# Motorless linear slide, 635 mm

**Who needs it**
Builders of small automation and test machines. They bolt on a ready single-axis lead screw slide, couple their own motor and screw their load to the carriage.

**Load and motion**
- Carries 45 kg level; 445 N thrust either way, also vertically
- Stroke 519 mm
- Motor available: 2.17 N m at the design load, 3,000 rpm at most; it also holds position
- Short, light moves at 500 mm/s; 200 mm/s without pause at a quarter of the thrust
- Idle drag at most 0.1 N m at 20 °C

**Accuracy and life**
- Lost motion on reversal at most 0.15 mm at full thrust, with no user adjustment as it wears
- Carriage height constant within 0.2 mm over the stroke under 45 kg
- 2,000 km with a quarter of the load, carried level
- Dry indoor air, 15 to 40 °C; no greasing in service

**Must fit**
- Flat machine plate: four 1/4-20 socket head screws on 66.04 x 596.9 mm; base 635 mm long
- Load: four 1/4-20 threads, 31.75 mm across by 57.15 mm along
- Coupling: 7.938 mm shaft ending 44.5 mm beyond the base, with a flat 22.4 mm long, 7.11 mm across
- Position sensors can be added later anywhere along the base without drilling

**Size and handling**
- At most 100 mm wide and 65 mm high; under 4.5 kg
- Needs its own stop at the drive end; the machine's control limits the other end
- Carriage comes off without unbolting the base or disturbing the drive end
- Leaves the factory with a handwritten order number that marks no surface

**Making it**
- 2,000 a year
- We are a machining and assembly shop for motion parts. This volume pays for extrusion dies and small moulds, not for die casting.
- Our mill takes long parts lying down only; it cannot work on their end faces.

The designer's answer:

## What the numbers ask for

The payload and the thrust are the same 445 N, since a vertical slide lifts its 45 kg through the screw. Length is tight: 635 − 519 leaves 116 mm for the bearing support and the carriage together. "No greasing" rules out recirculating balls in both guide and screw, so everything slides on dry polymer.

## Where the carriage runs

| Option | At the brief's limits | Verdict |
|---|---|---|
| Two 20 mm steel rods between end blocks | Simply supported, they sag 445 × 600³ / (48 × 205,000 × 15,700) = 0.6 mm at mid-span; the rods alone weigh 3.1 kg | Too soft, too heavy |
| Ball rail beside the screw | Balls need grease | Out |
| Splined guide on the base, with the screw inside it | Supported along its whole length; one extrusion | Chosen |

The guide is 25.4 mm across its splines. It stands on a base 92 x 17.5 mm, with the screw axis 31 mm above the underside and the carriage top at 54.6 mm. Two dovetail slots along the base's sides take sensor mounts anywhere. On top, the mounting screws' counterbores would cut the slots' lips; in the sides of a 92 mm base, 3.2 mm of metal stays between them.

## Choosing the lead

500 mm/s at 3,000 rpm needs a lead of at least 10 mm. At 25.4 mm, the thread alone would take about 2.35 N m at a friction of 0.12, more than the motor gives. I choose 12.7 mm in four starts on a 15.875 mm screw: 2,360 rpm at 500 mm/s.

Torque at 445 N:
- Without friction: 445 × 12.7 / 2π = 0.90 N m.
- With thread friction of 0.12 to 0.15: 1.3 to 1.5 N m.
- With the screw's rubbing supports and idle drag: about 1.6 to 1.8 N m, against 2.17.

The lead angle is 16 degrees, well over the friction angle, so the screw back-drives and the motor must hold a vertical load. If its power fails, the load drops: for vertical use the motor needs a spring-applied brake. Its torque, well over 0.90 N m, has to be worked out for a moving load.

## Keeping a long screw straight

The nut reaches the screw from above, through a 9 mm opening in the guide. Its 15 degree flanks press the screw down with 445 × tan 15° = 120 N. Even with bearings at both ends, a 600 mm span would bend 2.6 mm on its 12.2 mm root, more than the 1.8 mm thread depth. A far block would also take stroke that isn't there.

So the thread crests run in four acetal cradles, 75 mm long and 168 mm apart, in the guide's channel. A keel in the channel's notch keeps each one upright, and a 2 mm spring pin holds it lengthwise. At full thrust the crests see about 0.8 MPa.

## Taking thrust at one end

Two sealed 6000 bearings sit against opposite shoulders in a turned housing. A locknut clamps both inner rings and a spacer against the screw's shoulder, so one bearing takes each direction. Each bears about 490 N axially, a quarter of its static rating. That leaves 45 N for the guide's friction, but 45 kg carried level brings about 53 N, so larger bearings are needed.

The mill can't bore the rail's end, so the support lies in a saddle milled from above. Two M5 screws hold it from below. A 4 mm dowel takes the thrust: 445 / 12.6 mm² = 35 MPa. The sleeve around the housing is also the carriage's stop.

## Stopping past the far end

If the machine's control fails, the carriage would run off the far end and its load could fall. So an aluminium fork stands on the base there. Its 10 x 10 mm bar begins 3.5 mm beyond the rail: 2.5 mm for the carriage's overhang and 1 mm to spare. It reaches 13.5 mm past the base. Two M5 screws hold it from above, clear of the mounting screws, so it comes off with the base bolted down.

Without friction the motor could push with 2.17 × 2π / 0.0127 = 1,070 N:
- Half of it, about 18 mm from each screw, bends the bar with 535 × 18 / 167 = 58 MPa, against a yield of 240.
- Each screw sees 38 MPa in shear and a pull of at most 1.0 kN.

The bar yields at about 4.4 kN. A load of 45 kg at 200 mm/s brings 0.9 J, which would bend it by 0.2 mm; the spinning screw and motor add to that, by an amount not yet worked out. Faster runs into it are to be tested before any release. It can't catch a load dropped down the whole stroke, with up to 445 × 0.519 = 231 J: that is for the motor's brake to prevent.

## Reversing without a gap

| Nut | What happens | Verdict |
|---|---|---|
| One plain nut | Play grows with wear | Out |
| Two halves spread by a spring | The spring must exceed 445 N; drag is then about 0.8 N m | Out |
| Two halves spread by a self-locking cotter | A light spring only feeds the cotter | Chosen |

The halves are identical and lie side by side, each bearing on the opposite flank. Each has 21 teeth with 135 mm² of flank: 445 / 135 = 3.3 MPa. The cotter's 7 degree flat holds at any friction above tan 3.5° = 0.06. It is pushed by 3.6 N and follows 0.6 mm of wear.

A locked cotter cannot yield to heat. Over 67 mm and 20 K, acetal would grow about 0.12 mm more than the screw, so the nut is fibre-filled PBT.

The guide uses the same idea. One toothed liner is clamped in the carriage. The other floats, backed by a 6 degree wedge that a 2.5 N spring feeds along. The wedge leans 20 degrees, so it also lifts the liner against its pocket's roof and removes vertical play. Skids under the carriage clear the base by 0.5 mm and touch only under an overload.

## Pieces

| Piece | Material | Process and what it asks |
|---|---|---|
| Rail | Aluminium 6061-T6 | Extruded, 0.4 mm least die radius; milled from above and below; PTFE coat |
| Carriage | Aluminium 6061-T6 | Extruded, milled, anodised |
| Housing, sleeve | Aluminium 6061-T6 | Turned, cross-drilled |
| Far-end stop | Aluminium 6061-T6 | Milled from 10 mm plate, anodised |
| Lead screw | Stainless 303 | Turned on 15.875 mm bright bar; thread buffed and PTFE coated |
| Spacer, cotter | Stainless 303 | Turned; the cotter's flat milled |
| Cradles | Acetal | Extruded, bore reamed to hold the screw's 0.225 mm play |
| Liners, skids, cover strip | Acetal | Moulded, with draft |
| Nut halves, liner wedge | PBT-GF30 | Moulded; the nut gated at one end so its fibres lie lengthwise |
| Springs | Stainless 304 | Coiled |
| Tag | Card | Die-cut |

Bought: bearings, locknut, washer, screws, dowel, pins, twine and stainless 1/4-20 thread inserts, which spare the carriage's aluminium threads. There are no cables.

## Building and servicing from the open end

1. Slide in the cradles and pin them through the opening.
2. Assemble the bearing support, lower it into its saddle and screw it down from below.
3. Feed the screw in from the far end; fit washer and locknut.
4. Fit skids, inserts and liners to the carriage. Slide it on from the far end, holding the liner wedge back by its nose.
5. Drop in the nut halves, then their end screws, cotter, spring and plug. Close with the cover strip, fit the far-end stop and tie on the tag.

The carriage comes off the same way, once the far-end stop is off. Before it goes back on, the plug comes out, and the cotter and the liner wedge are pushed back. With the load off and the strip slid out, the nut can be changed in place.

## Check against the brief

| Target | Verdict |
|---|---|
| 45 kg, 445 N | Nut flanks 3.3 MPa, dowel 35 MPa, bearings missed on paper: 445 + 53 = 498 N with guide friction, over their 490, so larger ones are needed; the liners and the wedges' locking to be tested |
| Stroke 519 mm | Met; at the end the carriage overhangs the rail by 2.5 mm |
| 2.17 N m | Not shown: about 1.8 estimated, but 45 kg carried level adds 445 × 0.12 = 53 N of guide friction, about 0.2 N m, and warm liners up to 0.15: 2.15 in all, with no margin; a finer lead has to be worked out; to be tested |
| 500 mm/s | 2,360 rpm, within the motor's speed; heating to be tested |
| 200 mm/s without pause | Missed on paper: nut sees 0.82 MPa × 0.72 m/s = 0.6 MPa m/s, over the 0.4 of the liners' PTFE-filled acetal, and its PBT has no such filler; it needs a bearing grade and more flank; to be tested |
| Idle drag 0.1 N m | About 0.05 estimated when new; preload that the cotter may lock in at full thrust has to be worked out; to be tested |
| Lost motion 0.15 mm | No free gap at the nut; under 0.1 estimated from the parts' give, but the screw's shift in its cradles adds up to 0.225 × tan 16° = 0.065, so not shown; needs a closer bore; to be tested |
| Height within 0.2 mm | To be tested |
| 2,000 km | To be tested |
| 15 to 40 °C, no greasing | Dry coats and sealed bearings; warm running to be tested |
| Plate, load and coupling interfaces | Met: holes on 66.04 x 596.9 mm, threads on 31.75 x 57.15; shaft 7.938, 44.5 out, flat 22.4 long, 7.11 across |
| Sensors without drilling | Met: the slots run unbroken along the base's sides |
| 100 x 65 mm | Met: 92 x 54.6 without the tag |
| Under 4.5 kg | About 4.1 estimated from the pieces' volumes, 2.9 of it the rail; to be weighed |
| Drive-end stop; carriage removal; order number | Sleeve drawn, its strength at 1,070 N and on impact to be worked out; the others met: far end open once its stop is off, tied tag |

Weak spots still open:
- The nut's glass fibres may scour the screw's coat, so its wear test comes first; if they do, the filler must change.
- The acetal liners tighten when warm and may add up to 0.15 N m until they bed in; their fit must suit 40 °C.

Not accepted:
- A lasting thrust wears the nut much faster than a load carried level. A vertical slide needs a tested distance for changing it, before its teeth give.

Open, and not yet in the model that follows:
- Motor brake, nut-change distance: hold up vertical use.
- Nut grade and flank, cradle bore, lead, bearings, liner fit, cotter preload, sleeve strength: hold up release.

design.py (build123d, millimetres) builds the pieces and their assembly, and ends with product, the parts list, where each made piece names the folder of its shop programs. Part 1 of 2:

FILE: design.py
"""Lead screw linear slide on a wide base, 25.4 mm guide, sold without a motor."""

from math import cos, radians, sin, tan

from build123d import *
from build123d.topology import SkipClean


# Rail: one extrusion, y along it from the input end
RAIL_L = 635
BASE_W, BASE_H, BASE_R = 92, 17.5, 1.2
AXIS_Z = 31
DIE_R = 0.4  # least corner radius of the extrusion dies
RELIEF_W, RELIEF_ROOF, RELIEF_H, RELIEF_R = 18.1, 11, 2.3, 4
SENSOR_MOUTH, SENSOR_FLOOR, SENSOR_DEPTH = 6, 8.9, 4.7  # dovetail slots in the base's sides
MOUNT_SPAN, MOUNT_END = 66.04, 19.05  # holes for 1/4-20 socket head screws
MOUNT_D, MOUNT_BORE_D, MOUNT_BORE_DEPTH = 6.6, 10.2, 10.9

# Splined guide and its channel, heights from the screw's axis
TIP_R, ROOT_R, GUIDE_TOP, GUIDE_TOP_W = 12.7, 10.6, 8.6, 19
SPLINES = [(TIP_R, 2.5), (ROOT_R, 7), (ROOT_R, 12.5), (TIP_R, 16), (TIP_R, 21), (ROOT_R, 27), (ROOT_R, 34), (TIP_R, 36.5)]  # radius and angle of each corner
NECK_W, NECK_TOP, NECK_R = 18, -9, 3
CHANNEL_R, CHANNEL_ANGLE = 9.1, 25  # round up to this angle over the axis
OPENING, LIP_UNDER, LIP_CHAMFER = 9, 7.3, 0.8
NOTCH_W, NOTCH_FLOOR = 3.6, -10.2

# Lead screw: 5/8 inch, right hand, four starts
SCREW_D, ROOT_D, PITCH, STARTS = 15.875, 12.2, 3.175, 4
LEAD = PITCH * STARTS
FLANK, GROOVE_FLOOR, CREST_EDGE = 15, 1.03, 0.1  # half angle of the thread, width of its root, and bevel on its crests and the nut's
THREAD_FROM, STRETCH_PITCHES, STRETCHES = 39.5, 3, 62
THREAD_TO = THREAD_FROM + STRETCHES * STRETCH_PITCHES * PITCH
SCREW_END, STUB_D = 634, 12
CENTRE_D = 3  # 60 degree centre hole in the far end
SHAFT_D, SHAFT_END = 7.938, -44.5  # 5/16 inch for the coupling
FLAT_L, FLAT_ACROSS = 22.4, 7.11  # on the underside
LOCK_D, LOCK_PITCH, LOCK_FROM = 10, 1, -18.5  # M10 x 1
UNDERCUT_D, UNDERCUT_FROM, UNDERCUT_W = 8.6, -7.7, 2
EDGE = 0.4  # lead-in chamfers

# Screw cradles
CRADLE_YS = [88 + 168 * k for k in range(4)]
CRADLE_L, CRADLE_BORE_R, CRADLE_OUT_R, CRADLE_TOP, CRADLE_EDGE_R = 75, 8.05, 9.07, 3.5, 0.3  # 0.8 MPa on the crests at the rated thrust
KEEL_W, KEEL_FOOT = NOTCH_W - 0.2, NOTCH_FLOOR + 0.2  # runs in the channel's notch
PIN_D, PIN_L, PIN_BORE, PIN_SLIT, PIN_CLEAR_D, PIN_DEPTH = 2, 6, 1.2, 0.3, 2.1, 4.6  # ISO 8752, driven to the floor of its hole

# Bearing support
BEARING_BORE, BEARING_D, BEARING_W, INNER_RING_D, SEAL_D = 10, 26, 8, 15.1, 22.4  # 6000-2RS
HOUSING_D, HOUSING_FROM = 31.75, -7.2
SEAT_D = BEARING_D - 0.01  # M7; the shoulders take the thrust
SLEEVE_D, SLEEVE_FROM, SLEEVE_L, SLEEVE_R = 33.3, 2.5, 33, 2
SLEEVE_TO = SLEEVE_FROM + SLEEVE_L
SLEEVE_BORE, SLEEVE_WALL, SLEEVE_HOLE, SLEEVE_PLAY = 30, 2, 17, 0.06
HOUSING_TO, HOUSING_BORE, RECESS_D, RECESS_DEPTH = 33, 15, 23, 1
SPACER_D, SPACER_BORE, SPACER_EDGE = 13, 10.1, 0.3
SPACER_L = HOUSING_TO - HOUSING_FROM - 2 * BEARING_W  # faced to suit its bearings, until they have no end play
FIX_YS, FIX_D, FIX_L, FIX_CLEAR_D = (7, 20), 5, 20, 5.5  # countersunk M5 from below hold the support in its saddle
DOWEL_Y, DOWEL_D, DOWEL_L, DOWEL_FOOT = sum(FIX_YS) / 2, 4, 12, 9  # ISO 2338: clocks housing and sleeve, and takes the thrust both ways
DOWEL_SLIP_D, DOWEL_CLEAR_D, DOWEL_DRILL, DOWEL_FLOOR, DOWEL_DRILL_FLOOR = 4.02, 4.1, 3.8, 8, 7  # in the rail and the sleeve
GUIDE_FROM = SLEEVE_TO + 0.1
RUNOUT_L, RUNOUT_W, RUNOUT_FLOOR = 27, 8, 14.2  # cross groove that ends the saddle
WASHER_D, WASHER_BORE, WASHER_T = 20, 10.5, 2
LOCKNUT_AF, LOCKNUT_T = 17, 8  # DIN 934

# Carriage, heights from the screw's axis
CAR_Y = THREAD_FROM + 94.5 * PITCH
CAR_L, CAR_W, CAR_TOP, CAR_H, CAR_CHAMFER = 83, 50.8, 23.6, 33.5, 1
CAR_BOTTOM = CAR_TOP - CAR_H
ROOF, ROOF_R, THROAT_W, JAW_W = 9.3, 2, 25.8, 22.4
LOAD_X, LOAD_Y, LOAD_D, LOAD_PITCH = 31.75, 57.15, 6.35, 1.27  # 1/4-20 UNC
INSERT_D, INSERT_L, INSERT_SUNK = 8, LOAD_D, 0.4
INSERT_TAP_DEPTH, INSERT_DRILL, INSERT_DRILL_DEPTH = 10.5, 6.7, 12.5  # full thread for the insert and three pitches more
SIDE_SPACING, SIDE_D = 19.05, 6  # four holes in each side
SIDE_YS = [SIDE_SPACING * (k - 1.5) for k in range(4)]
FLAG_SPAN, FLAG_Z, FLAG_D, FLAG_TAP_DEPTH, FLAG_DRILL, FLAG_DRILL_DEPTH = 40, 18, 3, 6, 2.5, 8  # M3 for the optional sensor flag
STRIP_W, STRIP_T, STRIP_ANGLE, STRIP_PLAY = 17.1, 2.4, 18, 0.1
PANEL_W, PANEL_L, PANEL_R, PANEL_DEPTH = 13.7, 30, 3, 0.3
LEAF_L, DETENT_Y, DETENT_D, DETENT_H, DIMPLE_D = 24, 37.5, 3.6, 1, 4  # the strip clicks in and out with about 15 N
SKID_IN, SKID_OUT, SKID_PLAY = 13.3, 24, 0.5
SKID_T = AXIS_Z + CAR_BOTTOM - BASE_H - SKID_PLAY
SKID_GROOVES, SKID_GROOVE_W, SKID_GROOVE_DEPTH = 3, 1.4, 0.4  # between its runners
PEG_X, PEG_YS, PEG_D, PEG_L, PEG_HOLE, PEG_HOLE_DEPTH = 21, (-36, 0, 36), 3.1, 4.5, 3, 5  # pressed in; the base, just below, keeps the pegs from working out
DOG_SCREW_L, DOG_D, DOG_L, SCREW_SUNK = 10, 4, 3, 0.2  # ISO 4028 M6

# Liners: the right one is clamped in its dovetail, and a wedge presses the left one into the splines
POCKET_R, POCKET_BACK, MOUTH_HALF, HOOK_ANGLE = 18, 17.8, 7.2, 20
FLOAT_HALF, LIP_BACK = 8, 13.9  # the floating liner's pocket, and the lips that keep it in
CLAMP_GAP, LINER_FIT, LINER_SHORT = 0.4, 0.2, 0.1  # behind the fixed liner, under the floating one, at each end
LINER_FLOAT, LINER_WEAR = 0.3, 0.55  # the floating liner's way outward, and inward to the lips
LINER_PLAY, LINER_SET, TIP_PLAY, TOOTH_R = 0.02, 0.05, 0.35, 0.3  # for the rail's coat, closed by the wedge, at tips and roots
LINER_PARTING, LINER_FLOOR, LINER_INNER = LIP_BACK + LINER_WEAR, 14.8, 7.6
RAMP_TO, RAMP_ANGLE = 11.5, 25  # lead-in on the ends of the teeth
INNER_SEAT_W, OUTER_SEAT_W = 4.2, 5  # the inner two dog points hold each liner endwise
CORE_W, CORE_L, CORE_R, END_CORE_L, END_CORE_Y, CORE_FILLET = 11, 10, 1.5, 6, 36.2, 0.6
LINER_END_WALL, LINER_RIB = 2.2, 1.5

# Liner wedge: two pads on one spine, so it can't advance while any of the liner is on the guide
PAD_Y, PAD_L, PAD_H, PAD_X, PAD_PLAY = 30, 12, 5, 15.3, 0.2
PAD_ANGLE, PAD_LEAN = 6, 20  # it locks itself along the rail, and leans to lift the liner against its pocket's roof
PAD_BACK, PAD_ON = 3, 5  # its way back to start on the guide, and on for 0.5 of wear
SPINE_T, SPINE_TOP = 1.8, -2.3
PARK_D, PARK_DEPTH, PARK_HOLE, PARK_MOUTH_DEPTH = 2.2, 1.1, 2.5, 3  # a 2 mm pin through the far side hole holds it back off the rail
SPRING_X, SPRING_Z, SPRING_SEAT_Y, SPRING_ROOM = 16.35, -0.7, 13, 3.4
LINER_SPRING = dict(wire=0.3, outer=2.8, active_coils=16, free_length=20, fitted_length=PAD_Y - PAD_L / 2 - SPRING_SEAT_Y)  # 2.5 N, for 6 N on the guide

# Split nut: two equal portions side by side, each as long as the whole nut, so both stay in the thread when the carriage overruns
NUT_BUTT, NUT_L, NUT_IN, NUT_OUT, NUT_R = -34.1, 67.2, 0.1, 7, 2.3
NUT_UNDER, NUT_TOP, NUT_WALL, NUT_CORES, NUT_FILLET = 11, 19, 2.1, 2, 0.6
TONGUE_OUT, TONGUE_FOOT, TEETH = 4.2, 5.3, 21  # 135 mm2 of flank each way
FLANK_PLAY, CREST_PLAY, TAKE_UP = 0.1, 0.15, 0.08  # the wedge shifts each portion by TAKE_UP onto its flank
NUT_FIT, NUT_BACK, RECESS_R = 0.05, 0.25, 2.2  # NUT_BACK: the sliding portion's way back; it has 0.8 to go on
RECESS_FROM, RECESS_TO = NUT_BUTT + TAKE_UP, NUT_BACK - NUT_BUTT - TAKE_UP
KEEPER_Z, KEEPER_NOTCH_L = 15.4, 3.4  # a dog point at each end and the wedge in the middle hold the teeth down

# Nut wedge: a cotter across the carriage, whose flat locks itself behind the sliding portion
WEDGE_D, WEDGE_HOLE, WEDGE_HOLE_END, WEDGE_Y = 5.9, 6, -17.5, -1.5
WEDGE_TIP, WEDGE_TAIL, WEDGE_FLAT, WEDGE_ANGLE = -11.5, 14.5, 1.8, 7  # it goes 2 back, and 5 on for 0.6 of wear
WEDGE_BORE, WEDGE_BORE_DEPTH, WEDGE_NOTCH_FROM = 3.5, 8, -4.9
PLUG_D, PLUG_L, PLUG_TAP_DEPTH, PLUG_DRILL, PLUG_DRILL_DEPTH = 8, 8, 10.3, 6.8, 12.3
PLUG_FACE = CAR_W / 2 - SCREW_SUNK - PLUG_L
NUT_SPRING = dict(wire=0.35, outer=3.2, active_coils=16, free_length=21,
                  fitted_length=round(PLUG_FACE - WEDGE_TAIL + WEDGE_BORE_DEPTH, 2))  # 3.6 N, for 9 N on the flanks

# Tag
TAG_W, TAG_L, TAG_T, TAG_R, TAG_TAB_R, TAG_EYE_D, TAG_EYE_UP = 34, 52, 0.3, 3, 9, 3.5, 5
TAG_EYE_X, TAG_EYE_Y, TAG_EYE_ASIDE, TAG_TURN = 50.7, 36, 6, 180  # it lies clear of the carriage's path
STRING_D, STRING_LOOP = 0.8, 7  # tied into the mounting hole beside the tag

DRAFT = 0.6  # on the moulded pieces
DRILL_POINT = 140
HEAD_RATIO = 2.24  # of an ISO 10642 head to its thread
TRAVEL = 519  # from the support to the far end
TO_INPUT_END = SLEEVE_TO + CAR_L / 2 - CAR_Y
TO_FAR_END = TO_INPUT_END + TRAVEL

# Far-end stop: a fork screwed to the base from above, its bar beyond the stroke
STOP_PLAY, STOP_W, STOP_H, STOP_BAR, STOP_OPENING, STOP_R = 1, 90, 10, 10, 57, 3
STOP_FOOT, STOP_SCREW_X, STOP_SCREW_IN = 13, 36, 5.5  # the feet end short of the mounting holes
STOP_TAP_DEPTH, STOP_DRILL, STOP_DRILL_DEPTH = 11.5, 4.2, 13.9  # M5, for the same screws as the support's
STOP_FACE = SLEEVE_TO + CAR_L + TRAVEL + STOP_PLAY - RAIL_L  # beyond the rail's end
TO_END_STOP = TO_FAR_END + STOP_PLAY

FROM_BELOW = (Align.CENTER, Align.CENTER, Align.MIN)
FROM_ABOVE = (Align.CENTER, Align.CENTER, Align.MAX)


def polar(radius, angle):
    return radius * cos(radians(angle)), radius * sin(radians(angle))


def slope(angle):
    return tan(radians(angle))


def both_sides(right):
    """A right half's corners, followed by their mirror images."""
    return right + [(-x, z) for x, z in reversed(right)]


def blind_hole(d, depth, tap_d=0, tap_depth=0):
    """The room of a drilled hole with its point, from z = 0 down; it may be tapped or reamed."""
    with BuildPart() as hole:
        Cylinder(d / 2, depth, align=FROM_ABOVE)
        with Locations((0, 0, -depth)):
            Cone(0, d / 2, d / 2 / slope(DRILL_POINT / 2), align=FROM_ABOVE)
        if tap_d:
            Cylinder(tap_d / 2, tap_depth, align=FROM_ABOVE)
    return hole.part


def guide_section():
    """The splined guide about the screw's axis, from the base's top up."""
    upper = [polar(*corner) for corner in SPLINES]
    lower = [(x, -z) for x, z in reversed(upper)]
    with BuildSketch() as guide:
        Polygon(*both_sides([(NECK_W / 2, BASE_H - AXIS_Z), (NECK_W / 2, NECK_TOP), *lower, *upper, (GUIDE_TOP_W / 2, GUIDE_TOP)]), align=None)
        fillet(guide.vertices().filter_by_position(Axis.Y, NECK_TOP - 1, GUIDE_TOP + 1), DIE_R)
    return guide.sketch


def channel_section():
    """The open channel that the screw lies in, with the notch in its floor."""
    shoulder = polar(CHANNEL_R, CHANNEL_ANGLE)
    with BuildSketch() as channel:
        Circle(CHANNEL_R)
        split(bisect_by=Plane.XZ.offset(-shoulder[1]))
        Polygon(*both_sides([shoulder, (OPENING / 2, LIP_UNDER), (OPENING / 2, GUIDE_TOP - LIP_CHAMFER), (OPENING / 2 + LIP_CHAMFER, GUIDE_TOP)]), align=None)
        Rectangle(NOTCH_W, -NOTCH_FLOOR, align=(Align.CENTER, Align.MAX))
        fillet(channel.vertices().filter_by_position(Axis.Y, NOTCH_FLOOR - 1, GUIDE_TOP - LIP_CHAMFER / 2), DIE_R)
    return channel.sketch


def rail_section():
    slot_floor = BASE_W / 2 - SENSOR_DEPTH
    slot = [(slot_floor, -SENSOR_FLOOR / 2), (BASE_W / 2, -SENSOR_MOUTH / 2), (BASE_W / 2, SENSOR_MOUTH / 2), (slot_floor, SENSOR_FLOOR / 2)]
    with BuildSketch() as section:
        Rectangle(BASE_W, BASE_H, align=(Align.CENTER, Align.MIN))
        fillet(section.vertices(), BASE_R)
        Polygon(*both_sides([(RELIEF_W / 2, 0), (RELIEF_ROOF / 2, RELIEF_H)]), align=None, mode=Mode.SUBTRACT)
        fillet(section.vertices().filter_by(lambda v: abs(v.X) < RELIEF_W), RELIEF_R)
        with Locations((0, BASE_H / 2)):
            for side in (-1, 1):
                Polygon(*[(side * x, side * z) for x, z in slot], align=None, mode=Mode.SUBTRACT)
        fillet(section.vertices().filter_by(lambda v: abs(v.Y - BASE_H / 2) < SENSOR_MOUTH), DIE_R)
        with Locations((0, AXIS_Z)):
            add(guide_section())
            add(channel_section(), mode=Mode.SUBTRACT)
        fillet(section.vertices().filter_by(lambda v: abs(v.X) < NECK_W and abs(v.Y - BASE_H) < 0.01), NECK_R)
    return section.sketch


def make_rail():
    with BuildPart() as rail:
        with BuildSketch(Plane.XZ):
            add(rail_section())
        extrude(amount=-RAIL_L)
        with Locations((0, 0, BASE_H)):
            Box(CAR_W, GUIDE_FROM, AXIS_Z, align=(Align.CENTER, Align.MIN, Align.MIN), mode=Mode.SUBTRACT)
        with BuildSketch(Plane.XZ), Locations((0, AXIS_Z)):
            Circle(SLEEVE_D / 2)
        extrude(amount=-GUIDE_FROM, mode=Mode.SUBTRACT)
        with BuildSketch(Plane.XY.offset(RUNOUT_FLOOR)), Locations((0, GUIDE_FROM - RUNOUT_W / 2)):
            SlotOverall(RUNOUT_L, RUNOUT_W)
        extrude(amount=BASE_H, mode=Mode.SUBTRACT)
        with Locations([Location((0, y, 0), (180, 0, 0)) for y in FIX_YS]):
            CounterSinkHole(FIX_CLEAR_D / 2, HEAD_RATIO * FIX_D / 2 + RELIEF_H, BASE_H, 90)
        with Locations((0, DOWEL_Y, BASE_H)):
            add(blind_hole(DOWEL_DRILL, BASE_H - DOWEL_DRILL_FLOOR, DOWEL_SLIP_D, BASE_H - DOWEL_FLOOR), mode=Mode.SUBTRACT)
        # holes for the cradles' pins
        with Locations([(0, y, AXIS_Z + NOTCH_FLOOR) for y in CRADLE_YS]):
            add(blind_hole(PIN_D, PIN_DEPTH), mode=Mode.SUBTRACT)
        # mounting holes
        with Locations((0, RAIL_L / 2, BASE_H)), GridLocations(MOUNT_SPAN, RAIL_L - 2 * MOUNT_END, 2, 2):
            CounterBoreHole(MOUNT_D / 2, MOUNT_BORE_D / 2, MOUNT_BORE_DEPTH, BASE_H)
        # tapped holes for the far-end stop
        with Locations([(side * STOP_SCREW_X, RAIL_L - STOP_SCREW_IN, BASE_H) for side in (-1, 1)]):
            add(blind_hole(STOP_DRILL, STOP_DRILL_DEPTH, FIX_D, STOP_TAP_DEPTH), mode=Mode.SUBTRACT)
    return rail.part


def groove_half(radius):
    """Half the width of the screw's groove."""
    return GROOVE_FLOOR / 2 + (radius - ROOT_D / 2) * slope(FLANK)


def helical(turns, flank):
    """A right-hand ridge or groove about z; flank lists radius and half width, from the inside out."""
    with BuildPart() as helix:
        with BuildSketch(Plane.XZ):
            Polygon(*[(r, -half) for r, half in flank], *reversed(flank), align=None)
        sweep(path=Edge.make_helix(LEAD, LEAD * turns, flank[0][0]), is_frenet=True)
    return helix.part


def threaded_bar():
    """One short stretch of the thread, repeated along z."""
    stretch, bevel = STRETCH_PITCHES * PITCH, SCREW_D / 2 - CREST_EDGE
    groove = helical(1, [(ROOT_D / 2, GROOVE_FLOOR / 2), (bevel, groove_half(bevel)), (bevel + EDGE, groove_half(bevel) + EDGE)])
    with BuildPart() as bar:
        Cylinder(SCREW_D / 2, stretch, align=FROM_BELOW, rotation=(0, 0, 20))
        with Locations([(0, 0, k * PITCH) for k in range(-STARTS, STRETCH_PITCHES + 1)]):
            add(groove, mode=Mode.SUBTRACT)
    first, last = bar.faces().filter_by(Plane.XY).sort_by(Axis.Z)
    places = [Pos(0, 0, k * stretch) for k in range(STRETCHES)]
    return Solid(Shell([first, places[-1] * last, *[place * face for place in places for face in bar.faces() if face not in (first, last)]]))


def make_lead_screw():
    """Along z, with z = 0 at the rail's input end."""
    shaft, journal, stub = SHAFT_D / 2, BEARING_BORE / 2, STUB_D / 2
    lead_in = SCREW_D / 2 + 1 - stub
    with SkipClean(), BuildPart() as screw:
        with Locations((0, 0, THREAD_FROM)):
            add(threaded_bar())
        with BuildSketch(Plane.XZ):
            Polygon((stub, THREAD_FROM - 0.2), (stub + lead_in, THREAD_FROM - 0.2), (stub + lead_in, THREAD_FROM - 0.2 + lead_in), align=None)
            Polygon((stub, THREAD_TO + 0.2), (stub + lead_in, THREAD_TO + 0.2 - lead_in), (stub + lead_in, THREAD_TO + 0.2), align=None)
        revolve(axis=Axis.Z, mode=Mode.SUBTRACT)
        # input end: shaft, locknut thread, undercut, journal and shoulder
        with BuildSketch(Plane.XZ):
            Polygon((0, SHAFT_END), (shaft - EDGE, SHAFT_END), (shaft, SHAFT_END + EDGE), (shaft, LOCK_FROM),
                    (LOCK_D / 2 - 2 * EDGE, LOCK_FROM), (LOCK_D / 2, LOCK_FROM + 2 * EDGE), (LOCK_D / 2, UNDERCUT_FROM),
                    (UNDERCUT_D / 2, UNDERCUT_FROM), (UNDERCUT_D / 2, UNDERCUT_FROM + UNDERCUT_W), (journal, UNDERCUT_FROM + UNDERCUT_W),
                    (journal, HOUSING_TO), (stub, HOUSING_TO), (stub, THREAD_FROM), (0, THREAD_FROM), align=None)
            Polygon((0, THREAD_TO), (stub, THREAD_TO), (stub, SCREW_END - EDGE), (stub - EDGE, SCREW_END),
                    (CENTRE_D / 2, SCREW_END), (0, SCREW_END - CENTRE_D / 2 / slope(30)), align=None)
        revolve(axis=Axis.Z)
        with Locations((0, FLAT_ACROSS - shaft, SHAFT_END)):
            Box(SHAFT_D, SHAFT_D, FLAT_L, align=(Align.CENTER, Align.MIN, Align.MIN), mode=Mode.SUBTRACT)
    return screw.part


def cradle_section(stock=0):
    """The cradle's extrusion, with stock in its bore to be reamed."""
    with BuildSketch() as section:
        Circle(CRADLE_OUT_R)
        Rectangle(KEEL_W, -KEEL_FOOT, align=(Align.CENTER, Align.MAX))
        Circle(CRADLE_BORE_R - stock, mode=Mode.SUBTRACT)
        split(bisect_by=Plane.XZ.offset(-CRADLE_TOP))
        fillet(section.vertices().group_by(Axis.Y)[-1].sort_by(Axis.X)[1:3], CRADLE_EDGE_R + stock)
        fillet(section.vertices().group_by(Axis.Y)[-1].sort_by(Axis.X)[::3] + section.vertices().group_by(Axis.Y)[0], CRADLE_EDGE_R)
    return section.sketch


def make_cradle():
    """A C-shaped bearing along y. It slides down the channel on its keel, and is pinned through the opening."""
    with BuildPart() as cradle:
        with BuildSketch(Plane.XZ):
            add(cradle_section())
        extrude(amount=CRADLE_L / 2, both=True)
        Hole(PIN_CLEAR_D / 2)
    return cradle.part


def make_bearing_housing():
    """Along z, with z = 0 at the rail's input end; a 6000 bearing seats in each end."""
    head, body, seat = HOUSING_D / 2, (SLEEVE_BORE - SLEEVE_PLAY) / 2, SEAT_D / 2
    front, rear = HOUSING_FROM + BEARING_W, HOUSING_TO - BEARING_W
    with BuildPart() as housing:
        with BuildSketch(Plane.XZ):
            Polygon((seat + EDGE, HOUSING_FROM), (head - EDGE, HOUSING_FROM), (head, HOUSING_FROM + EDGE), (head, SLEEVE_FROM),
                    (body, SLEEVE_FROM), (body, HOUSING_TO - EDGE), (body - EDGE, HOUSING_TO), (seat + EDGE, HOUSING_TO),
                    (seat, HOUSING_TO - EDGE), (seat, rear), (RECESS_D / 2, rear), (RECESS_D / 2, rear - RECESS_DEPTH),
                    (HOUSING_BORE / 2, rear - RECESS_DEPTH), (HOUSING_BORE / 2, front + RECESS_DEPTH), (RECESS_D / 2, front + RECESS_DEPTH),
                    (RECESS_D / 2, front), (seat, front), (seat, HOUSING_FROM + EDGE), align=None)
        revolve(axis=Axis.Z)
        with BuildSketch(Plane.XZ):
            with Locations([(0, y) for y in FIX_YS]):
                Circle(FIX_D / 2)
            with Locations((0, DOWEL_Y)):
                Circle(DOWEL_D / 2)
        extrude(amount=-head, mode=Mode.SUBTRACT)
    return housing.part


def make_support_sleeve():
    """Along z, with z = 0 at the rail's input end; its closed end stops the carriage."""
    with BuildPart() as sleeve:
        with Locations((0, 0, SLEEVE_FROM)):
            Cylinder(SLEEVE_D / 2, SLEEVE_L, align=FROM_BELOW)
            fillet(sleeve.edges().sort_by(Axis.Z)[-1], SLEEVE_R)
            Cylinder(SLEEVE_BORE / 2, SLEEVE_L - SLEEVE_WALL, align=FROM_BELOW, mode=Mode.SUBTRACT)
            Cylinder(SLEEVE_HOLE / 2, SLEEVE_L, align=FROM_BELOW, mode=Mode.SUBTRACT)
        chamfer(sleeve.edges().group_by(Axis.Z)[0], EDGE)
        with BuildSketch(Plane.XZ):
            with Locations([(0, y) for y in FIX_YS]):
                Circle(FIX_CLEAR_D / 2)
            with Locations((0, DOWEL_Y)):
                Circle(DOWEL_CLEAR_D / 2)
        extrude(amount=-SLEEVE_D, mode=Mode.SUBTRACT)
    return sleeve.part


def make_bearing_spacer():
    with BuildPart() as spacer:
        Cylinder(SPACER_D / 2, SPACER_L, align=FROM_BELOW)
        Hole(SPACER_BORE / 2)
        chamfer(spacer.edges().filter_by(GeomType.CIRCLE), SPACER_EDGE)
    return spacer.part


def dovetail_section(behind=0, draft=0):
    """The fixed liner's pocket on the +x side, or the liner in it: a dovetail under an arch."""
    upper = [(LINER_INNER, MOUTH_HALF - (THROAT_W / 2 - LINER_INNER) * slope(draft)), (THROAT_W / 2, MOUTH_HALF),
             (POCKET_R, MOUTH_HALF + (POCKET_R - THROAT_W / 2) * slope(HOOK_ANGLE))]
    with BuildSketch() as section:
        Circle(POCKET_R - behind)
        Polygon(*[(x, -z) for x, z in upper], *reversed(upper), align=None, mode=Mode.INTERSECT)
        fillet(section.vertices().filter_by(lambda v: v.X > THROAT_W / 2 + 1 and abs(v.Y) > MOUTH_HALF), DIE_R)
    return section.sketch


def float_section(behind=0, shoulder=LIP_BACK, fit=0, draft=0):
    """The floating liner's pocket, turned to the +x side, or the liner in it: parallel behind two lips, with a flat back."""
    back, neck = POCKET_BACK - behind, MOUTH_HALF - fit / 2
    upper, lower = ([(LINER_INNER, neck - (shoulder - LINER_INNER) * slope(draft)), (shoulder, neck), (shoulder, half), (back, half - (back - shoulder) * slope(draft))]
                    for half in (FLOAT_HALF, FLOAT_HALF - fit))
    with BuildSketch() as section:
        with Locations((-behind, 0)):
            Circle(POCKET_R)
        Rectangle(POCKET_R, POCKET_R, align=(Align.MIN, Align.MAX))
        Polygon(*[(x, -z) for x, z in lower], *reversed(upper), align=None, mode=Mode.INTERSECT)
        fillet(section.vertices().filter_by(lambda v: v.X > shoulder + 1 and v.Y > MOUTH_HALF), DIE_R)
    return section.sketch


def carriage_section(stock=0):
    """The carriage's extrusion, with stock on its top to be skimmed."""
    side, top, hook = CAR_W / 2, CAR_TOP + stock, slope(STRIP_ANGLE)
    with BuildSketch() as section:
        Polygon(*both_sides([(side - CAR_CHAMFER, CAR_BOTTOM), (side, CAR_BOTTOM + CAR_CHAMFER), (side, CAR_TOP - CAR_CHAMFER), (side - CAR_CHAMFER - stock, top)]), align=None)
        Polygon(*both_sides([(STRIP_W / 2 + STRIP_T * hook, CAR_TOP - STRIP_T), (STRIP_W / 2 - stock * hook, top)]), align=None, mode=Mode.SUBTRACT)
        fillet(section.vertices().filter_by(lambda v: abs(v.Y - CAR_TOP + STRIP_T) < 0.01), DIE_R)
        Polygon(*both_sides([(JAW_W / 2, CAR_BOTTOM), (JAW_W / 2, CAR_BOTTOM + CAR_CHAMFER), (THROAT_W / 2, -MOUTH_HALF), (THROAT_W / 2, ROOF)]), align=None, mode=Mode.SUBTRACT)
        fillet(section.vertices().filter_by(lambda v: abs(v.Y - ROOF) < 0.01), ROOF_R)
        add(dovetail_section(), mode=Mode.SUBTRACT)
        add(mirror(float_section(), Plane.YZ, mode=Mode.PRIVATE), mode=Mode.SUBTRACT)
        # relief for the edge of the liner wedge
        with Locations((DIE_R / 2 - POCKET_BACK, DIE_R / 2 - FLOAT_HALF)):
            Circle(DIE_R, mode=Mode.SUBTRACT)
    return section.sketch


def make_carriage():
    """About the screw's axis and its own middle."""
    middle, length, width = (RECESS_FROM + RECESS_TO) / 2, RECESS_TO - RECESS_FROM, 2 * (NUT_OUT + NUT_FIT)
    with BuildPart() as carriage:
        with BuildSketch(Plane.XZ):
            add(carriage_section())
        extrude(amount=CAR_L / 2, both=True)
        # recess for the nut's heads, and a well that guides its tongues, relieved at the corners
        with BuildSketch(Plane.XY.offset(NUT_UNDER - NUT_FIT)), Locations((0, middle)):
            RectangleRounded(width, length, RECESS_R)
        extrude(amount=CAR_TOP, mode=Mode.SUBTRACT)
        with BuildSketch(), Locations((0, middle)):
            Rectangle(2 * (TONGUE_OUT + NUT_FIT), length)
            with GridLocations(0, length - 2 * RECESS_R, 1, 2):
                SlotOverall(width, 2 * RECESS_R)
        extrude(amount=NUT_UNDER, mode=Mode.SUBTRACT)
        with BuildSketch(Plane.XY.offset(CAR_TOP - STRIP_T)), Locations((0, middle)):
            RectangleRounded(width + 2 * EDGE, length + 2 * EDGE, RECESS_R + EDGE)
        extrude(amount=-EDGE, taper=45, mode=Mode.SUBTRACT)
        # a dimple at each end, so that the strip's detent latches either way round
        with Locations((0, 0, CAR_TOP - STRIP_T)), GridLocations(0, 2 * DETENT_Y, 1, 2):
            Cone(0, DIMPLE_D / 2, DIMPLE_D / 2, align=FROM_ABOVE, mode=Mode.SUBTRACT)
        # M6 through both end walls for the nut's keepers
        with BuildSketch(Plane.XZ), Locations((0, KEEPER_Z)):
            Circle(SIDE_D / 2)
        extrude(amount=CAR_L / 2, both=True, mode=Mode.SUBTRACT)
        # cross hole for the nut wedge, tapped M8 for its plug
        with Locations(Location((CAR_W / 2, WEDGE_Y, KEEPER_Z), (0, 90, 0))):
            add(blind_hole(WEDGE_HOLE, CAR_W / 2 - WEDGE_HOLE_END), mode=Mode.SUBTRACT)
            add(blind_hole(PLUG_DRILL, PLUG_DRILL_DEPTH, PLUG_D, PLUG_TAP_DEPTH), mode=Mode.SUBTRACT)
        # load holes, tapped for the inserts
        with Locations((0, 0, CAR_TOP)), GridLocations(LOAD_X, LOAD_Y, 2, 2):
            add(blind_hole(INSERT_DRILL, INSERT_DRILL_DEPTH, INSERT_D, INSERT_TAP_DEPTH), mode=Mode.SUBTRACT)
        # side holes: M6 for the liner screws, but the outer two on the left open onto the wedge's pads
        for side, ys in ((1, SIDE_YS), (-1, SIDE_YS[1:3])):
            with BuildSketch(Plane.YZ), Locations([(y, 0) for y in ys]):
                Circle(SIDE_D / 2)
            extrude(amount=side * CAR_W / 2, mode=Mode.SUBTRACT)
        with Locations([Location((-CAR_W / 2, y, 0), (0, -90, 0)) for y in SIDE_YS[::3]]):
            add(blind_hole(INSERT_DRILL, PARK_MOUTH_DEPTH), mode=Mode.SUBTRACT)
            Hole(PARK_HOLE / 2, CAR_W / 2 - LINER_FLOOR)
        # holes for the flag and the skids
        with Locations([Location((CAR_W / 2, end * FLAG_SPAN / 2, FLAG_Z), (0, 90, 0)) for end in (-1, 1)]):
            add(blind_hole(FLAG_DRILL, FLAG_DRILL_DEPTH, FLAG_D, FLAG_TAP_DEPTH), mode=Mode.SUBTRACT)
        with Locations([Location((side * PEG_X, y, CAR_BOTTOM), (180, 0, 0)) for side in (-1, 1) for y in PEG_YS]):
            add(blind_hole(PEG_HOLE, PEG_HOLE_DEPTH), mode=Mode.SUBTRACT)
    return carriage.part


def mesh_section():
    """The room for the splines in a liner. Only the flanks bear, and all meet at once as it is pressed in, which centres it."""
    upper = []
    for first, second in zip(SPLINES[::2], SPLINES[1::2]):
        start, end = Vector(polar(*first)), Vector(polar(*second))
        along = (end - start).normalized()
        shift = along * (TIP_PLAY if second[0] == TIP_R else -TIP_PLAY) + Vector(along.Y, -along.X) * LINER_PLAY + Vector(LINER_SET, 0)
        upper += [(corner.X, corner.Y) for corner in (start + shift, end + shift)]
    upper.append((0, TIP_R))
    with BuildSketch() as section:
        Polygon(*[(x, -z) for x, z in reversed(upper)], *upper, align=None)
        fillet(section.vertices().filter_by_position(Axis.Y, -MOUTH_HALF, MOUTH_HALF), TOOTH_R)
    return section.sketch


def toothed_bar(section, parting):
    """A liner's blank on the +x side of the screw's axis, with lead-ins on its teeth and its back."""
    half, back = CAR_L / 2 - LINER_SHORT, section.bounding_box().max.X
    plan = [(LINER_INNER, half - (RAMP_TO - LINER_INNER) * slope(RAMP_ANGLE)), (RAMP_TO, half - (parting - RAMP_TO) * slope(DRAFT)), (parting, half),
            (back - EDGE, half - (back - parting) * slope(DRAFT)), (back + EDGE, half - 2 * EDGE)]
    with BuildPart() as bar:
        with BuildSketch(Plane.XZ):
            add(section)
            add(mesh_section(), mode=Mode.SUBTRACT)
        extrude(amount=half, both=True)
        with BuildSketch():
            Polygon(*[(x, -y) for x, y in plan], *reversed(plan), align=None)
        extrude(amount=POCKET_R, both=True, mode=Mode.INTERSECT)
    return bar.part


def make_fixed_liner():
    """Cored out from its back, where four dog points press it into its dovetail."""
    section = dovetail_section(CLAMP_GAP, DRAFT)
    with BuildPart() as liner:
        add(toothed_bar(section, section.vertices().sort_by(Axis.Y)[-1].X))
        with BuildSketch(Plane.YZ.offset(LINER_FLOOR)):
            for y in SIDE_YS:
                with Locations((y, 0)):
                    RectangleRounded(INNER_SEAT_W if abs(y) < SIDE_SPACING else OUTER_SEAT_W, CORE_W, CORE_R)
            with GridLocations(SIDE_SPACING, 0, 3, 1):
                RectangleRounded(CORE_L, CORE_W, CORE_R)
            with GridLocations(2 * END_CORE_Y, 0, 2, 1):
                RectangleRounded(END_CORE_L, CORE_W, CORE_R)
        extrude(amount=POCKET_R - LINER_FLOOR, taper=-DRAFT, mode=Mode.SUBTRACT)
        floors = liner.faces().filter_by(Plane.YZ).filter_by(lambda face: face.bounding_box().size.Y > OUTER_SEAT_W + 0.5)
        fillet(floors.filter_by_position(Axis.X, LINER_FLOOR - 0.1, LINER_FLOOR + 0.1).edges(), CORE_FILLET)
    return liner.part


def back_block(floor, ys, zs):
    """A drafted block from the flat back of the floating liner's pocket in to x = floor."""
    with BuildPart() as block:
        with BuildSketch(Plane.YZ.offset(POCKET_BACK)), Locations((sum(ys) / 2, sum(zs) / 2)):
            Rectangle(ys[1] - ys[0], zs[1] - zs[0])
        extrude(amount=floor - POCKET_BACK, taper=DRAFT)
    return block.part


def pad(middle, ahead=0, behind=0, play=0):
    """One pad of the liner wedge, thin toward -y, or the room that it slides in."""
    with BuildPart() as block:
        add(back_block(TIP_R, (middle - PAD_L / 2 - ahead, middle + PAD_L / 2 + behind), (-PAD_H / 2 - play, PAD_H / 2 + play)))
        split(bisect_by=Plane((PAD_X, middle, 0), z_dir=(1, slope(PAD_ANGLE), -slope(PAD_LEAN))))
    return block.part


def make_floating_liner():
    """On the +x side of the screw's axis, with the far end toward -y. Its back holds two ramps, the wedge and the spring."""
    wall, floor, band = CAR_L / 2 - LINER_SHORT - LINER_END_WALL, POCKET_BACK - SPINE_T - LINER_FLOAT, PAD_H / 2 + PAD_PLAY
    with BuildPart() as liner:
        add(toothed_bar(float_section(LINER_FLOAT, LINER_PARTING, LINER_FIT, DRAFT), LINER_PARTING))
        # ramps, and the way for the spine, open at the far end
        add(pad(PAD_Y, PAD_ON + PAD_PLAY, PAD_BACK, PAD_PLAY), mode=Mode.SUBTRACT)
        add(pad(-PAD_Y, CAR_L / 2 - PAD_Y - PAD_L / 2, PAD_BACK, PAD_PLAY), mode=Mode.SUBTRACT)
        add(back_block(floor, (-CAR_L / 2, PAD_Y + PAD_L / 2 + PAD_BACK), (-POCKET_R, SPINE_TOP + PAD_PLAY)), mode=Mode.SUBTRACT)
        # groove for the spring, and seats for the dog points
        add(back_block(SPRING_X - SPRING_ROOM / 2, (-PAD_Y + PAD_L / 2 + 1, -SPRING_SEAT_Y), (-band, SPRING_Z + SPRING_ROOM / 2)), mode=Mode.SUBTRACT)
        for y in SIDE_YS[1:3]:
            add(back_block(LINER_FLOOR, (y - INNER_SEAT_W / 2, y + INNER_SEAT_W / 2), (-band, band)), mode=Mode.SUBTRACT)
        # cored out beside the seats and over the rib
        for ys in ((-CORE_L / 2, CORE_L / 2), (SPRING_SEAT_Y, PAD_Y - PAD_L / 2 - PAD_ON - LINER_RIB)):
            add(back_block(LINER_FLOOR, ys, (-band, band)), mode=Mode.SUBTRACT)
        add(back_block(floor, (-wall, wall), (band + LINER_RIB, POCKET_R)), mode=Mode.SUBTRACT)
    return liner.part


def make_liner_wedge():
    """It lies as the floating liner does, in the lower outer corner of the pocket."""
    with BuildPart() as wedge:
        add(back_block(POCKET_BACK - SPINE_T, (-PAD_Y - PAD_L / 2, PAD_Y + PAD_L / 2), (-FLOAT_HALF, SPINE_TOP)))
        add([pad(-PAD_Y), pad(PAD_Y)])
        with Locations(Location((POCKET_BACK, SIDE_YS[0] - PAD_BACK, 0), (0, 90, 0))):
            Hole(PARK_D / 2, PARK_DEPTH)
    return wedge.part


def make_skid():
    """Under the carriage's +x leg, with z = 0 on its top. It runs clear of the base, and meets it only under an overload."""
    middle, width = (SKID_IN + SKID_OUT) / 2, SKID_OUT - SKID_IN
    with BuildPart() as skid:
        with BuildSketch(), Locations((middle, 0)):
            RectangleRounded(width, CAR_L, 0.8)
        extrude(amount=-SKID_T, taper=2 * DRAFT)
        chamfer(skid.edges().group_by(Axis.Z)[0], EDGE)
        with BuildSketch(Plane.XZ), Locations((middle, -SKID_T)), GridLocations(width / (SKID_GROOVES + 1), 0, SKID_GROOVES, 1):
            Trapezoid(SKID_GROOVE_W, SKID_GROOVE_DEPTH, 45, align=(Align.CENTER, Align.MIN))
        extrude(amount=CAR_L / 2, both=True, mode=Mode.SUBTRACT)
        with Locations([(PEG_X, y) for y in PEG_YS]):
            Cylinder(PEG_D / 2, PEG_L, align=FROM_BELOW)
        chamfer(skid.edges().group_by(Axis.Z)[-1], EDGE)
    return skid.part


def nut_tooth(arc=110):
    """One tooth over the top of the y axis, wider than the tongue; its bevelled tip leads it into the thread."""
    tip, root = ROOT_D / 2 + CREST_PLAY, SCREW_D / 2 + 1
    half = groove_half(tip + CREST_EDGE) - FLANK_PLAY
    start = Plane((0, -LEAD * arc / 720, 0), x_dir=(-sin(radians(arc / 2)), 0, cos(radians(arc / 2))), z_dir=(0, 1, 0))
    return start * helical(arc / 360, [(tip, half - CREST_EDGE), (tip + CREST_EDGE, half), (root, groove_half(root) - FLANK_PLAY)])


def make_nut_portion():
    """The +x half of the split nut, about the screw's axis. The carriage bears on its butt, or the wedge on its notch's slanted wall."""
    end, floor = NUT_BUTT + NUT_L, KEEPER_Z - WEDGE_HOLE / 2
    wall = WEDGE_FLAT - WEDGE_Y - (WEDGE_HOLE - WEDGE_D) / 2 - TAKE_UP
    with BuildPart() as nut:
        with BuildSketch(Plane.XY.offset(NUT_UNDER)), Locations((NUT_IN, NUT_BUTT)):
            Rectangle(TONGUE_OUT - NUT_IN, NUT_L, align=Align.MIN)
        tongue = extrude(amount=TONGUE_FOOT - NUT_UNDER, taper=DRAFT)
        Cylinder(SCREW_D / 2 + CREST_PLAY, CAR_L, rotation=(90, 0, 0), mode=Mode.SUBTRACT)
        with Locations((0, -PITCH / 2)), GridLocations(0, PITCH, 1, TEETH):
            add(nut_tooth())
        add(tongue, mode=Mode.INTERSECT)
        with BuildSketch(Plane.XY.offset(NUT_UNDER)) as head:
            with Locations((NUT_IN, NUT_BUTT)):
                Rectangle(NUT_OUT - NUT_IN, NUT_L, align=Align.MIN)
            fillet(head.vertices().group_by(Axis.X)[-1], NUT_R)
        extrude(amount=NUT_TOP - NUT_UNDER, taper=DRAFT)
        # cores on both sides of the notch
        with BuildSketch(Plane.XY.offset(NUT_TOP)):
            for start, stop in ((NUT_BUTT + NUT_R, WEDGE_NOTCH_FROM), (wall, end - NUT_R)):
                stride = (stop - start - NUT_WALL) / NUT_CORES
                with Locations(((NUT_IN + NUT_OUT) / 2, (start + stop) / 2)), GridLocations(0, stride, 1, NUT_CORES):
                    RectangleRounded(NUT_OUT - NUT_IN - 2 * NUT_WALL, stride - NUT_WALL, 1)
        extrude(amount=NUT_UNDER + 1 - NUT_TOP, taper=DRAFT, mode=Mode.SUBTRACT)
        fillet(nut.edges().filter_by_position(Axis.Z, NUT_UNDER + 0.9, NUT_UNDER + 1.1), NUT_FILLET)
        # notch for the wedge, and for a keeper at each end
        with BuildSketch(Plane.XY.offset(floor)):
            Polygon(*[(x, WEDGE_NOTCH_FROM) for x in (-1, NUT_OUT + 1)], *[(x, wall - x * slope(WEDGE_ANGLE)) for x in (NUT_OUT + 1, -1)], align=None)
        extrude(amount=NUT_TOP - floor, taper=-DRAFT, mode=Mode.SUBTRACT)
        for y in (NUT_BUTT, end):
            with BuildSketch(Plane.XY.offset(KEEPER_Z)), Locations((0, y)):
                Rectangle(DOG_D + 2 * NUT_FIT, 2 * KEEPER_NOTCH_L)
            extrude(amount=NUT_TOP - KEEPER_Z, taper=-DRAFT, mode=Mode.SUBTRACT)
            with Locations((0, y, KEEPER_Z)):
                Cylinder(DOG_D / 2 + NUT_FIT, 2 * KEEPER_NOTCH_L, rotation=(90, 0, 0), mode=Mode.SUBTRACT)
    return nut.part


def make_nut_wedge():
    """Along x, with x = 0 in the carriage's middle and its flat toward -y; the spring sits in its tail."""
    with BuildPart() as wedge:
        with BuildSketch(Plane.YZ.offset(WEDGE_TIP)):
            Circle(WEDGE_D / 2)
        extrude(amount=WEDGE_TAIL - WEDGE_TIP)
        chamfer(wedge.edges().filter_by(GeomType.CIRCLE), EDGE)
        with Locations(Location((WEDGE_TAIL, 0, 0), (0, 90, 0))):
            Hole(WEDGE_BORE / 2, WEDGE_BORE_DEPTH)
        split(bisect_by=Plane((0, -WEDGE_FLAT, 0), z_dir=(slope(WEDGE_ANGLE), 1, 0)))
    return wedge.part


def make_cover_strip():
    """With z = 0 on its underside. It slides into the dovetail; its far end is a free leaf, whose detent drops into a dimple."""
    thick, half, edge = STRIP_T - STRIP_PLAY, CAR_L / 2 - 2 * STRIP_PLAY, STRIP_W / 2 - STRIP_PLAY
    dovetail = (edge + STRIP_T * slope(STRIP_ANGLE), STRIP_ANGLE, LEAF_L - 2 * half)
    leaf = (edge, 2 * DRAFT, LEAF_L)
    with BuildPart() as strip:
        for foot, angle, length in (dovetail, leaf):
            with BuildSketch(Plane.XZ.offset(LEAF_L - half)) as section:
                Polygon(*both_sides([(foot, 0), (foot - thick * slope(angle), thick)]), align=None)
                fillet(section.vertices().group_by(Axis.Y)[0], DIE_R)
            extrude(amount=-length)
        with BuildSketch(Plane.XY.offset(thick)):
            RectangleRounded(PANEL_W, PANEL_L, PANEL_R)
        extrude(amount=-PANEL_DEPTH, mode=Mode.SUBTRACT)
        with Locations((0, DETENT_Y)):
            Cone(DETENT_D / 2 - DETENT_H, DETENT_D / 2, DETENT_H, align=FROM_ABOVE)
    return strip.part


def spring(sizes):
    with BuildPart() as coil:
        Cylinder(sizes["outer"] / 2, sizes["fitted_length"], align=FROM_BELOW)
        Hole(sizes["outer"] / 2 - sizes["wire"])
    return coil.part


def make_nut_spring():
    return spring(NUT_SPRING)


def make_liner_spring():
    return spring(LINER_SPRING)


def make_tag():
    """About its eye."""
    with BuildPart() as tag:
        with BuildSketch():
            with Locations((TAG_EYE_ASIDE, -TAG_EYE_UP)):
                RectangleRounded(TAG_W, TAG_L, TAG_R, align=(Align.CENTER, Align.MAX))
            with Locations((0, -TAG_EYE_D / 2)):
                Circle(TAG_TAB_R)
            Circle(TAG_EYE_D / 2, mode=Mode.SUBTRACT)
        extrude(amount=TAG_T)
    return tag.part


def make_end_stop():
    """With z = 0 on its underside and y = 0 at the rail's far end; its feet lie on both sides of the carriage's path."""
    with BuildPart() as stop:
        with BuildSketch() as fork:
            with Locations((0, STOP_FACE + STOP_BAR)):
                Rectangle(STOP_W, STOP_FOOT + STOP_FACE + STOP_BAR, align=(Align.CENTER, Align.MAX))
            with Locations((0, STOP_FACE)):
                Rectangle(STOP_OPENING, STOP_FOOT + STOP_FACE, align=(Align.CENTER, Align.MAX), mode=Mode.SUBTRACT)
            fillet(fork.vertices().filter_by(lambda v: abs(v.Y - STOP_FACE) < 0.01), STOP_R)
        extrude(amount=STOP_H)
        with Locations([(side * STOP_SCREW_X, -STOP_SCREW_IN, STOP_H) for side in (-1, 1)]):
            CounterSinkHole(FIX_CLEAR_D / 2, HEAD_RATIO * FIX_D / 2, STOP_H, 90)
    return stop.part


# Bought parts


def make_bearing_inner():
    with BuildPart() as ring:
        Cylinder(INNER_RING_D / 2, BEARING_W, align=FROM_BELOW)
        Hole(BEARING_BORE / 2)
    return ring.part


def make_bearing_outer():
    """With its two seals, which lie 0.3 below the faces."""
    with BuildPart() as ring:
        Cylinder(BEARING_D / 2, BEARING_W, align=FROM_BELOW)
        chamfer(ring.edges().filter_by(GeomType.CIRCLE), 0.3)
        Hole(INNER_RING_D / 2 + 0.05)
        with Locations((0, 0, 0), (0, 0, BEARING_W)):
            Cylinder(SEAL_D / 2, 0.6, mode=Mode.SUBTRACT)
    return ring.part


def make_washer():
    with BuildPart() as washer:
        Cylinder(WASHER_D / 2, WASHER_T, align=FROM_BELOW)
        Hole(WASHER_BORE / 2)
    return washer.part


def make_locknut():
    face, corner = LOCKNUT_AF / 2 - 0.2, LOCKNUT_AF / 2 + 1.5
    drop = (corner - face) * slope(30)
    with BuildPart() as nut:
        with BuildSketch():
            RegularPolygon(LOCKNUT_AF / 2, 6, major_radius=False)
        extrude(amount=LOCKNUT_T)
        with BuildSketch(Plane.XZ):
            Polygon((LOCK_D / 2, 0.7), (LOCK_D / 2 + 0.7, 0), (face, 0), (corner, drop), (corner, LOCKNUT_T - drop), (face, LOCKNUT_T),
                    (LOCK_D / 2 + 0.7, LOCKNUT_T), (LOCK_D / 2, LOCKNUT_T - 0.7), align=None)
        revolve(axis=Axis.Z, mode=Mode.INTERSECT)
    return nut.part


def countersunk_screw(d, length):
    """ISO 10642, from z = 0 down."""
    head = HEAD_RATIO * d / 2
    with BuildPart() as screw:
        Cylinder(d / 2, length, align=FROM_ABOVE)
        chamfer(screw.edges().sort_by(Axis.Z)[0], d / 10)
        Cone(d / 2, head, head - d / 2, align=FROM_ABOVE)
        with BuildSketch():
            RegularPolygon(0.3 * d, 6, major_radius=False)
        extrude(amount=-0.44 * d, mode=Mode.SUBTRACT)
    return screw.part


def set_screw(d, length, dog=0):
    """From z = 0 down, with a hexagon socket of half its size."""
    with BuildPart() as screw:
        Cylinder(d / 2, length - dog, align=FROM_ABOVE)
        chamfer(screw.edges().sort_by(Axis.Z)[0], 0.6)
        if dog:
            Cylinder(DOG_D / 2, length, align=FROM_ABOVE)
            chamfer(screw.edges().sort_by(Axis.Z)[0], 0.25)
        with BuildSketch():
            RegularPolygon(d / 4, 6, major_radius=False)
        extrude(amount=-2, mode=Mode.SUBTRACT)
    return screw.part


def pin(d, length, bore=0):
    """From z = 0 up: a dowel, or with a bore a slotted spring pin."""
    with BuildPart() as part:
        Cylinder(d / 2, length, align=FROM_BELOW)
        chamfer(part.edges().filter_by(GeomType.CIRCLE), d / 10)
        if bore:
            Hole(bore / 2)
            Box(d, PIN_SLIT, length, align=(Align.MIN, Align.CENTER, Align.MIN), mode=Mode.SUBTRACT)
    return part.part


def make_thread_insert():
    with BuildPart() as insert:
        Cylinder(INSERT_D / 2, INSERT_L, align=FROM_ABOVE)
        CounterSinkHole(LOAD_D / 2, LOAD_D / 2 + EDGE, counter_sink_angle=90)
    return insert.part


def make_tag_string():
    """It runs from the tag's eye over the base into the mounting hole."""
    r, hole_x = STRING_D / 2 + 0.02, MOUNT_SPAN / 2
    under, over = BASE_H - r, BASE_H + TAG_T + 2 * r
    rim = polar(TAG_EYE_D / 2 - r - 0.05, 225)
    eye_x, eye_y, hole_y = TAG_EYE_X + rim[0], TAG_EYE_Y + rim[1], MOUNT_END + MOUNT_D / 2 - r
    with BuildPart() as string:
        with BuildLine() as path:
            FilletPolyline((eye_x - 3, eye_y - 3, under), (eye_x, eye_y, under), (eye_x, eye_y, over), (eye_x - STRING_LOOP, eye_y - STRING_LOOP, over),
                           (hole_x, eye_y - STRING_LOOP, over), (hole_x, hole_y, over), (hole_x, hole_y, STRING_D), radius=0.55)
        with BuildSketch(Plane(path.wire() @ 0, z_dir=path.wire() % 0)):
            Circle(STRING_D / 2)
        sweep(path=path.wire())
    return string.part


def on_axis(y):
    """A piece that is built along z, laid on the screw's axis."""
    return Location((0, y, AXIS_Z), (-90, 0, 0))


def in_carriage(x=0, y=0, z=0, turn=(0, 0, 0)):
    return Location((x, CAR_Y + y, AXIS_Z + z), turn)


def thread(male, d, pitch, start, end):
    return {"male": male, "d": d, "pitch": pitch, "from": list(start), "to": list(end)}


def copies(name, count, first=1):
    return [f"{name}-{k}" for k in range(first, first + count)]

if __name__ == "__main__":
    cradle, nut_portion, skid = make_cradle(), make_nut_portion(), make_skid()
    inner_ring, outer_ring = make_bearing_inner(), make_bearing_outer()
    support_screw, cradle_pin, insert = countersunk_screw(FIX_D, FIX_L), pin(PIN_D, PIN_L, PIN_BORE), make_thread_insert()
    liner_screw, keeper = set_screw(SIDE_D, DOG_SCREW_L, DOG_L), set_screw(SIDE_D, DOG_SCREW_L, DOG_L)
    stop_screw = countersunk_screw(FIX_D, FIX_L)
    bearing_ys = (HOUSING_FROM, HOUSING_TO - BEARING_W)
    LEFT, RIGHT = (0, -90, 0), (0, 90, 0)

    assembly = Compound(children=[
        Location() * make_rail(),  # Rail-1
        *[Location((0, y, AXIS_Z)) * cradle for y in CRADLE_YS],  # Cradle
        *[Location((0, y, AXIS_Z + NOTCH_FLOOR - PIN_DEPTH)) * cradle_pin for y in CRADLE_YS],  # Cradle pin
        on_axis(0) * make_bearing_housing(),  # Bearing housing-1
        on_axis(0) * make_support_sleeve(),  # Support sleeve-1
        Location((0, DOWEL_Y, DOWEL_FOOT)) * pin(DOWEL_D, DOWEL_L),  # Support dowel-1
        *[Location((0, y, RELIEF_H), (180, 0, 0)) * support_screw for y in FIX_YS],  # Support screw
        *[on_axis(y) * outer_ring for y in bearing_ys],  # Bearing outer ring
        *[on_axis(y) * inner_ring for y in bearing_ys],  # Bearing inner ring
        on_axis(0) * make_lead_screw(),  # Lead screw-1
        on_axis(HOUSING_FROM + BEARING_W) * make_bearing_spacer(),  # Bearing spacer-1
        on_axis(HOUSING_FROM - WASHER_T) * make_washer(),  # Washer-1
        on_axis(HOUSING_FROM - WASHER_T - LOCKNUT_T) * make_locknut(),  # Locknut-1
        in_carriage() * make_carriage(),  # Carriage-1
        in_carriage() * make_fixed_liner(),  # Fixed liner-1
        in_carriage(turn=(0, 0, 180)) * make_floating_liner(),  # Floating liner-1
        in_carriage(turn=(0, 0, 180)) * make_liner_wedge(),  # Liner wedge-1
        in_carriage(-SPRING_X, SPRING_SEAT_Y, SPRING_Z, (-90, 0, 0)) * make_liner_spring(),  # Liner spring-1
        *[in_carriage(LINER_FLOOR + DOG_SCREW_L, y, turn=RIGHT) * liner_screw for y in SIDE_YS],  # Liner screw
        *[in_carriage(SCREW_SUNK - CAR_W / 2, y, turn=LEFT) * liner_screw for y in SIDE_YS[1:3]],  # Liner screw
        *[in_carriage(z=CAR_BOTTOM, turn=(0, 0, turn)) * skid for turn in (0, 180)],  # Skid
        *[in_carriage(y=side * TAKE_UP, turn=(0, 0, turn)) * nut_portion for side, turn in ((1, 0), (-1, 180))],  # Nut portion
        *[in_carriage(0, end * (CAR_L / 2 - SCREW_SUNK), KEEPER_Z, (-90 * end, 0, 0)) * keeper for end in (-1, 1)],  # Nut keeper
        in_carriage(0, WEDGE_Y + (WEDGE_HOLE - WEDGE_D) / 2, KEEPER_Z) * make_nut_wedge(),  # Nut wedge-1
        in_carriage(PLUG_FACE, WEDGE_Y, KEEPER_Z, LEFT) * make_nut_spring(),  # Nut spring-1
        in_carriage(PLUG_FACE + PLUG_L, WEDGE_Y, KEEPER_Z, RIGHT) * set_screw(PLUG_D, PLUG_L),  # Spring plug-1
        in_carriage(z=CAR_TOP - STRIP_T) * make_cover_strip(),  # Cover strip-1
        *[in_carriage(i * LOAD_X / 2, j * LOAD_Y / 2, CAR_TOP - INSERT_SUNK) * insert for i in (-1, 1) for j in (-1, 1)],  # Thread insert
        Location((0, RAIL_L, BASE_H)) * make_end_stop(),  # End stop-1
        *[Location((side * STOP_SCREW_X, RAIL_L - STOP_SCREW_IN, BASE_H + STOP_H)) * stop_screw for side in (-1, 1)],  # Stop screw
        Location((TAG_EYE_X, TAG_EYE_Y, BASE_H), (0, 0, TAG_TURN)) * make_tag(),  # Tag-1
        Location() * make_tag_string(),  # Tag string-1
    ])

    ALUMINIUM, STAINLESS = "aluminium 6061-T6", "stainless steel 303"
    ACETAL = "acetal (POM)"  # liners and cradles are of its bearing grade with 20% PTFE, which shrinks alike: friction 0.12, PV to 0.4 MPa m/s
    NUT_POLYMER = "PBT-GF30"
    DEGREES_PER_MM = -360 / LEAD  # right hand: turned about +y, the screw draws the carriage toward the input end
    RATED_NEWTONS = 445  # the design load; life is rated at a quarter of it, 0.8 MPa on the nut's flanks
    DOG_SCREW = {"bought": f"dog-point set screw ISO 4028 M{SIDE_D}x{DOG_SCREW_L} with locking patch", "material": "bolt steel 23MnB4", "finish": "blackened steel", "grams": 1.4,
                 "threads": [thread(True, SIDE_D, 1, (0, 0, 0), (0, 0, DOG_L - DOG_SCREW_L))]}

    product = {
        "name": "Lead screw linear slide, wide base, 635 mm",
        "yearly": 2000,
        "pieces": {
            # "paint" on rail, screw and sleeve is their black PTFE coat
            "Rail": {"folder": "rail", "material": ALUMINIUM, "finish": "#222326 paint"},
            "Cradle": {"folder": "cradle", "material": ACETAL, "finish": "black plastic"},
            "Lead screw": {"folder": "lead_screw", "material": STAINLESS, "finish": "#645c4c stainless steel", "inside": "black paint",
                           "threads": [thread(True, LOCK_D, LOCK_PITCH, (0, 0, LOCK_FROM), (0, 0, UNDERCUT_FROM))]},
            "Bearing housing": {"folder": "bearing_housing", "material": ALUMINIUM, "finish": "#0c0c0e anodised aluminium"},
            "Support sleeve": {"folder": "support_sleeve", "material": ALUMINIUM, "finish": "#2b2b2b paint"},
            "Bearing spacer": {"folder": "bearing_spacer", "material": STAINLESS, "finish": "stainless steel"},
            "Carriage": {"folder": "carriage", "material": ALUMINIUM, "finish": "#1e1e20 anodised aluminium"},
            "Fixed liner": {"folder": "fixed_liner", "material": ACETAL, "finish": "black plastic"},
            "Floating liner": {"folder": "floating_liner", "material": ACETAL, "finish": "black plastic"},
            "Liner wedge": {"folder": "liner_wedge", "material": "PBT-GF30", "finish": "black plastic"},
            "Skid": {"folder": "skid", "material": ACETAL, "finish": "black plastic"},
            "Nut portion": {"folder": "nut_portion", "material": NUT_POLYMER, "finish": "black plastic"},
            "Cover strip": {"folder": "cover_strip", "material": ACETAL, "finish": "#28282a plastic"},
            "Nut wedge": {"folder": "nut_wedge", "material": STAINLESS, "finish": "stainless steel"},
            "Nut spring": {"folder": "nut_spring", "material": "stainless steel 304", "finish": "stainless steel"},
            "Liner spring": {"folder": "liner_spring", "material": "stainless steel 304", "finish": "stainless steel"},
            "End stop": {"folder": "end_stop", "material": ALUMINIUM, "finish": "#1e1e20 anodised aluminium"},
            "Stop screw": {"bought": f"ISO10642 M{FIX_D}x{FIX_L} with locking patch", "finish": "blackened steel"},
            "Tag": {"folder": "tag", "material": "card", "finish": "white card"},
            "Tag string": {"bought": "cotton twine 0.8", "material": "cotton", "finish": "white fabric", "flexible": True},
            "Bearing outer ring": {"bought": "BEARING 6000", "finish": "steel", "inside": "black rubber"},
            "Bearing inner ring": {"bought": "BEARING 6000"},
            "Washer": {"bought": "ISO7089 M10", "finish": "stainless steel"},
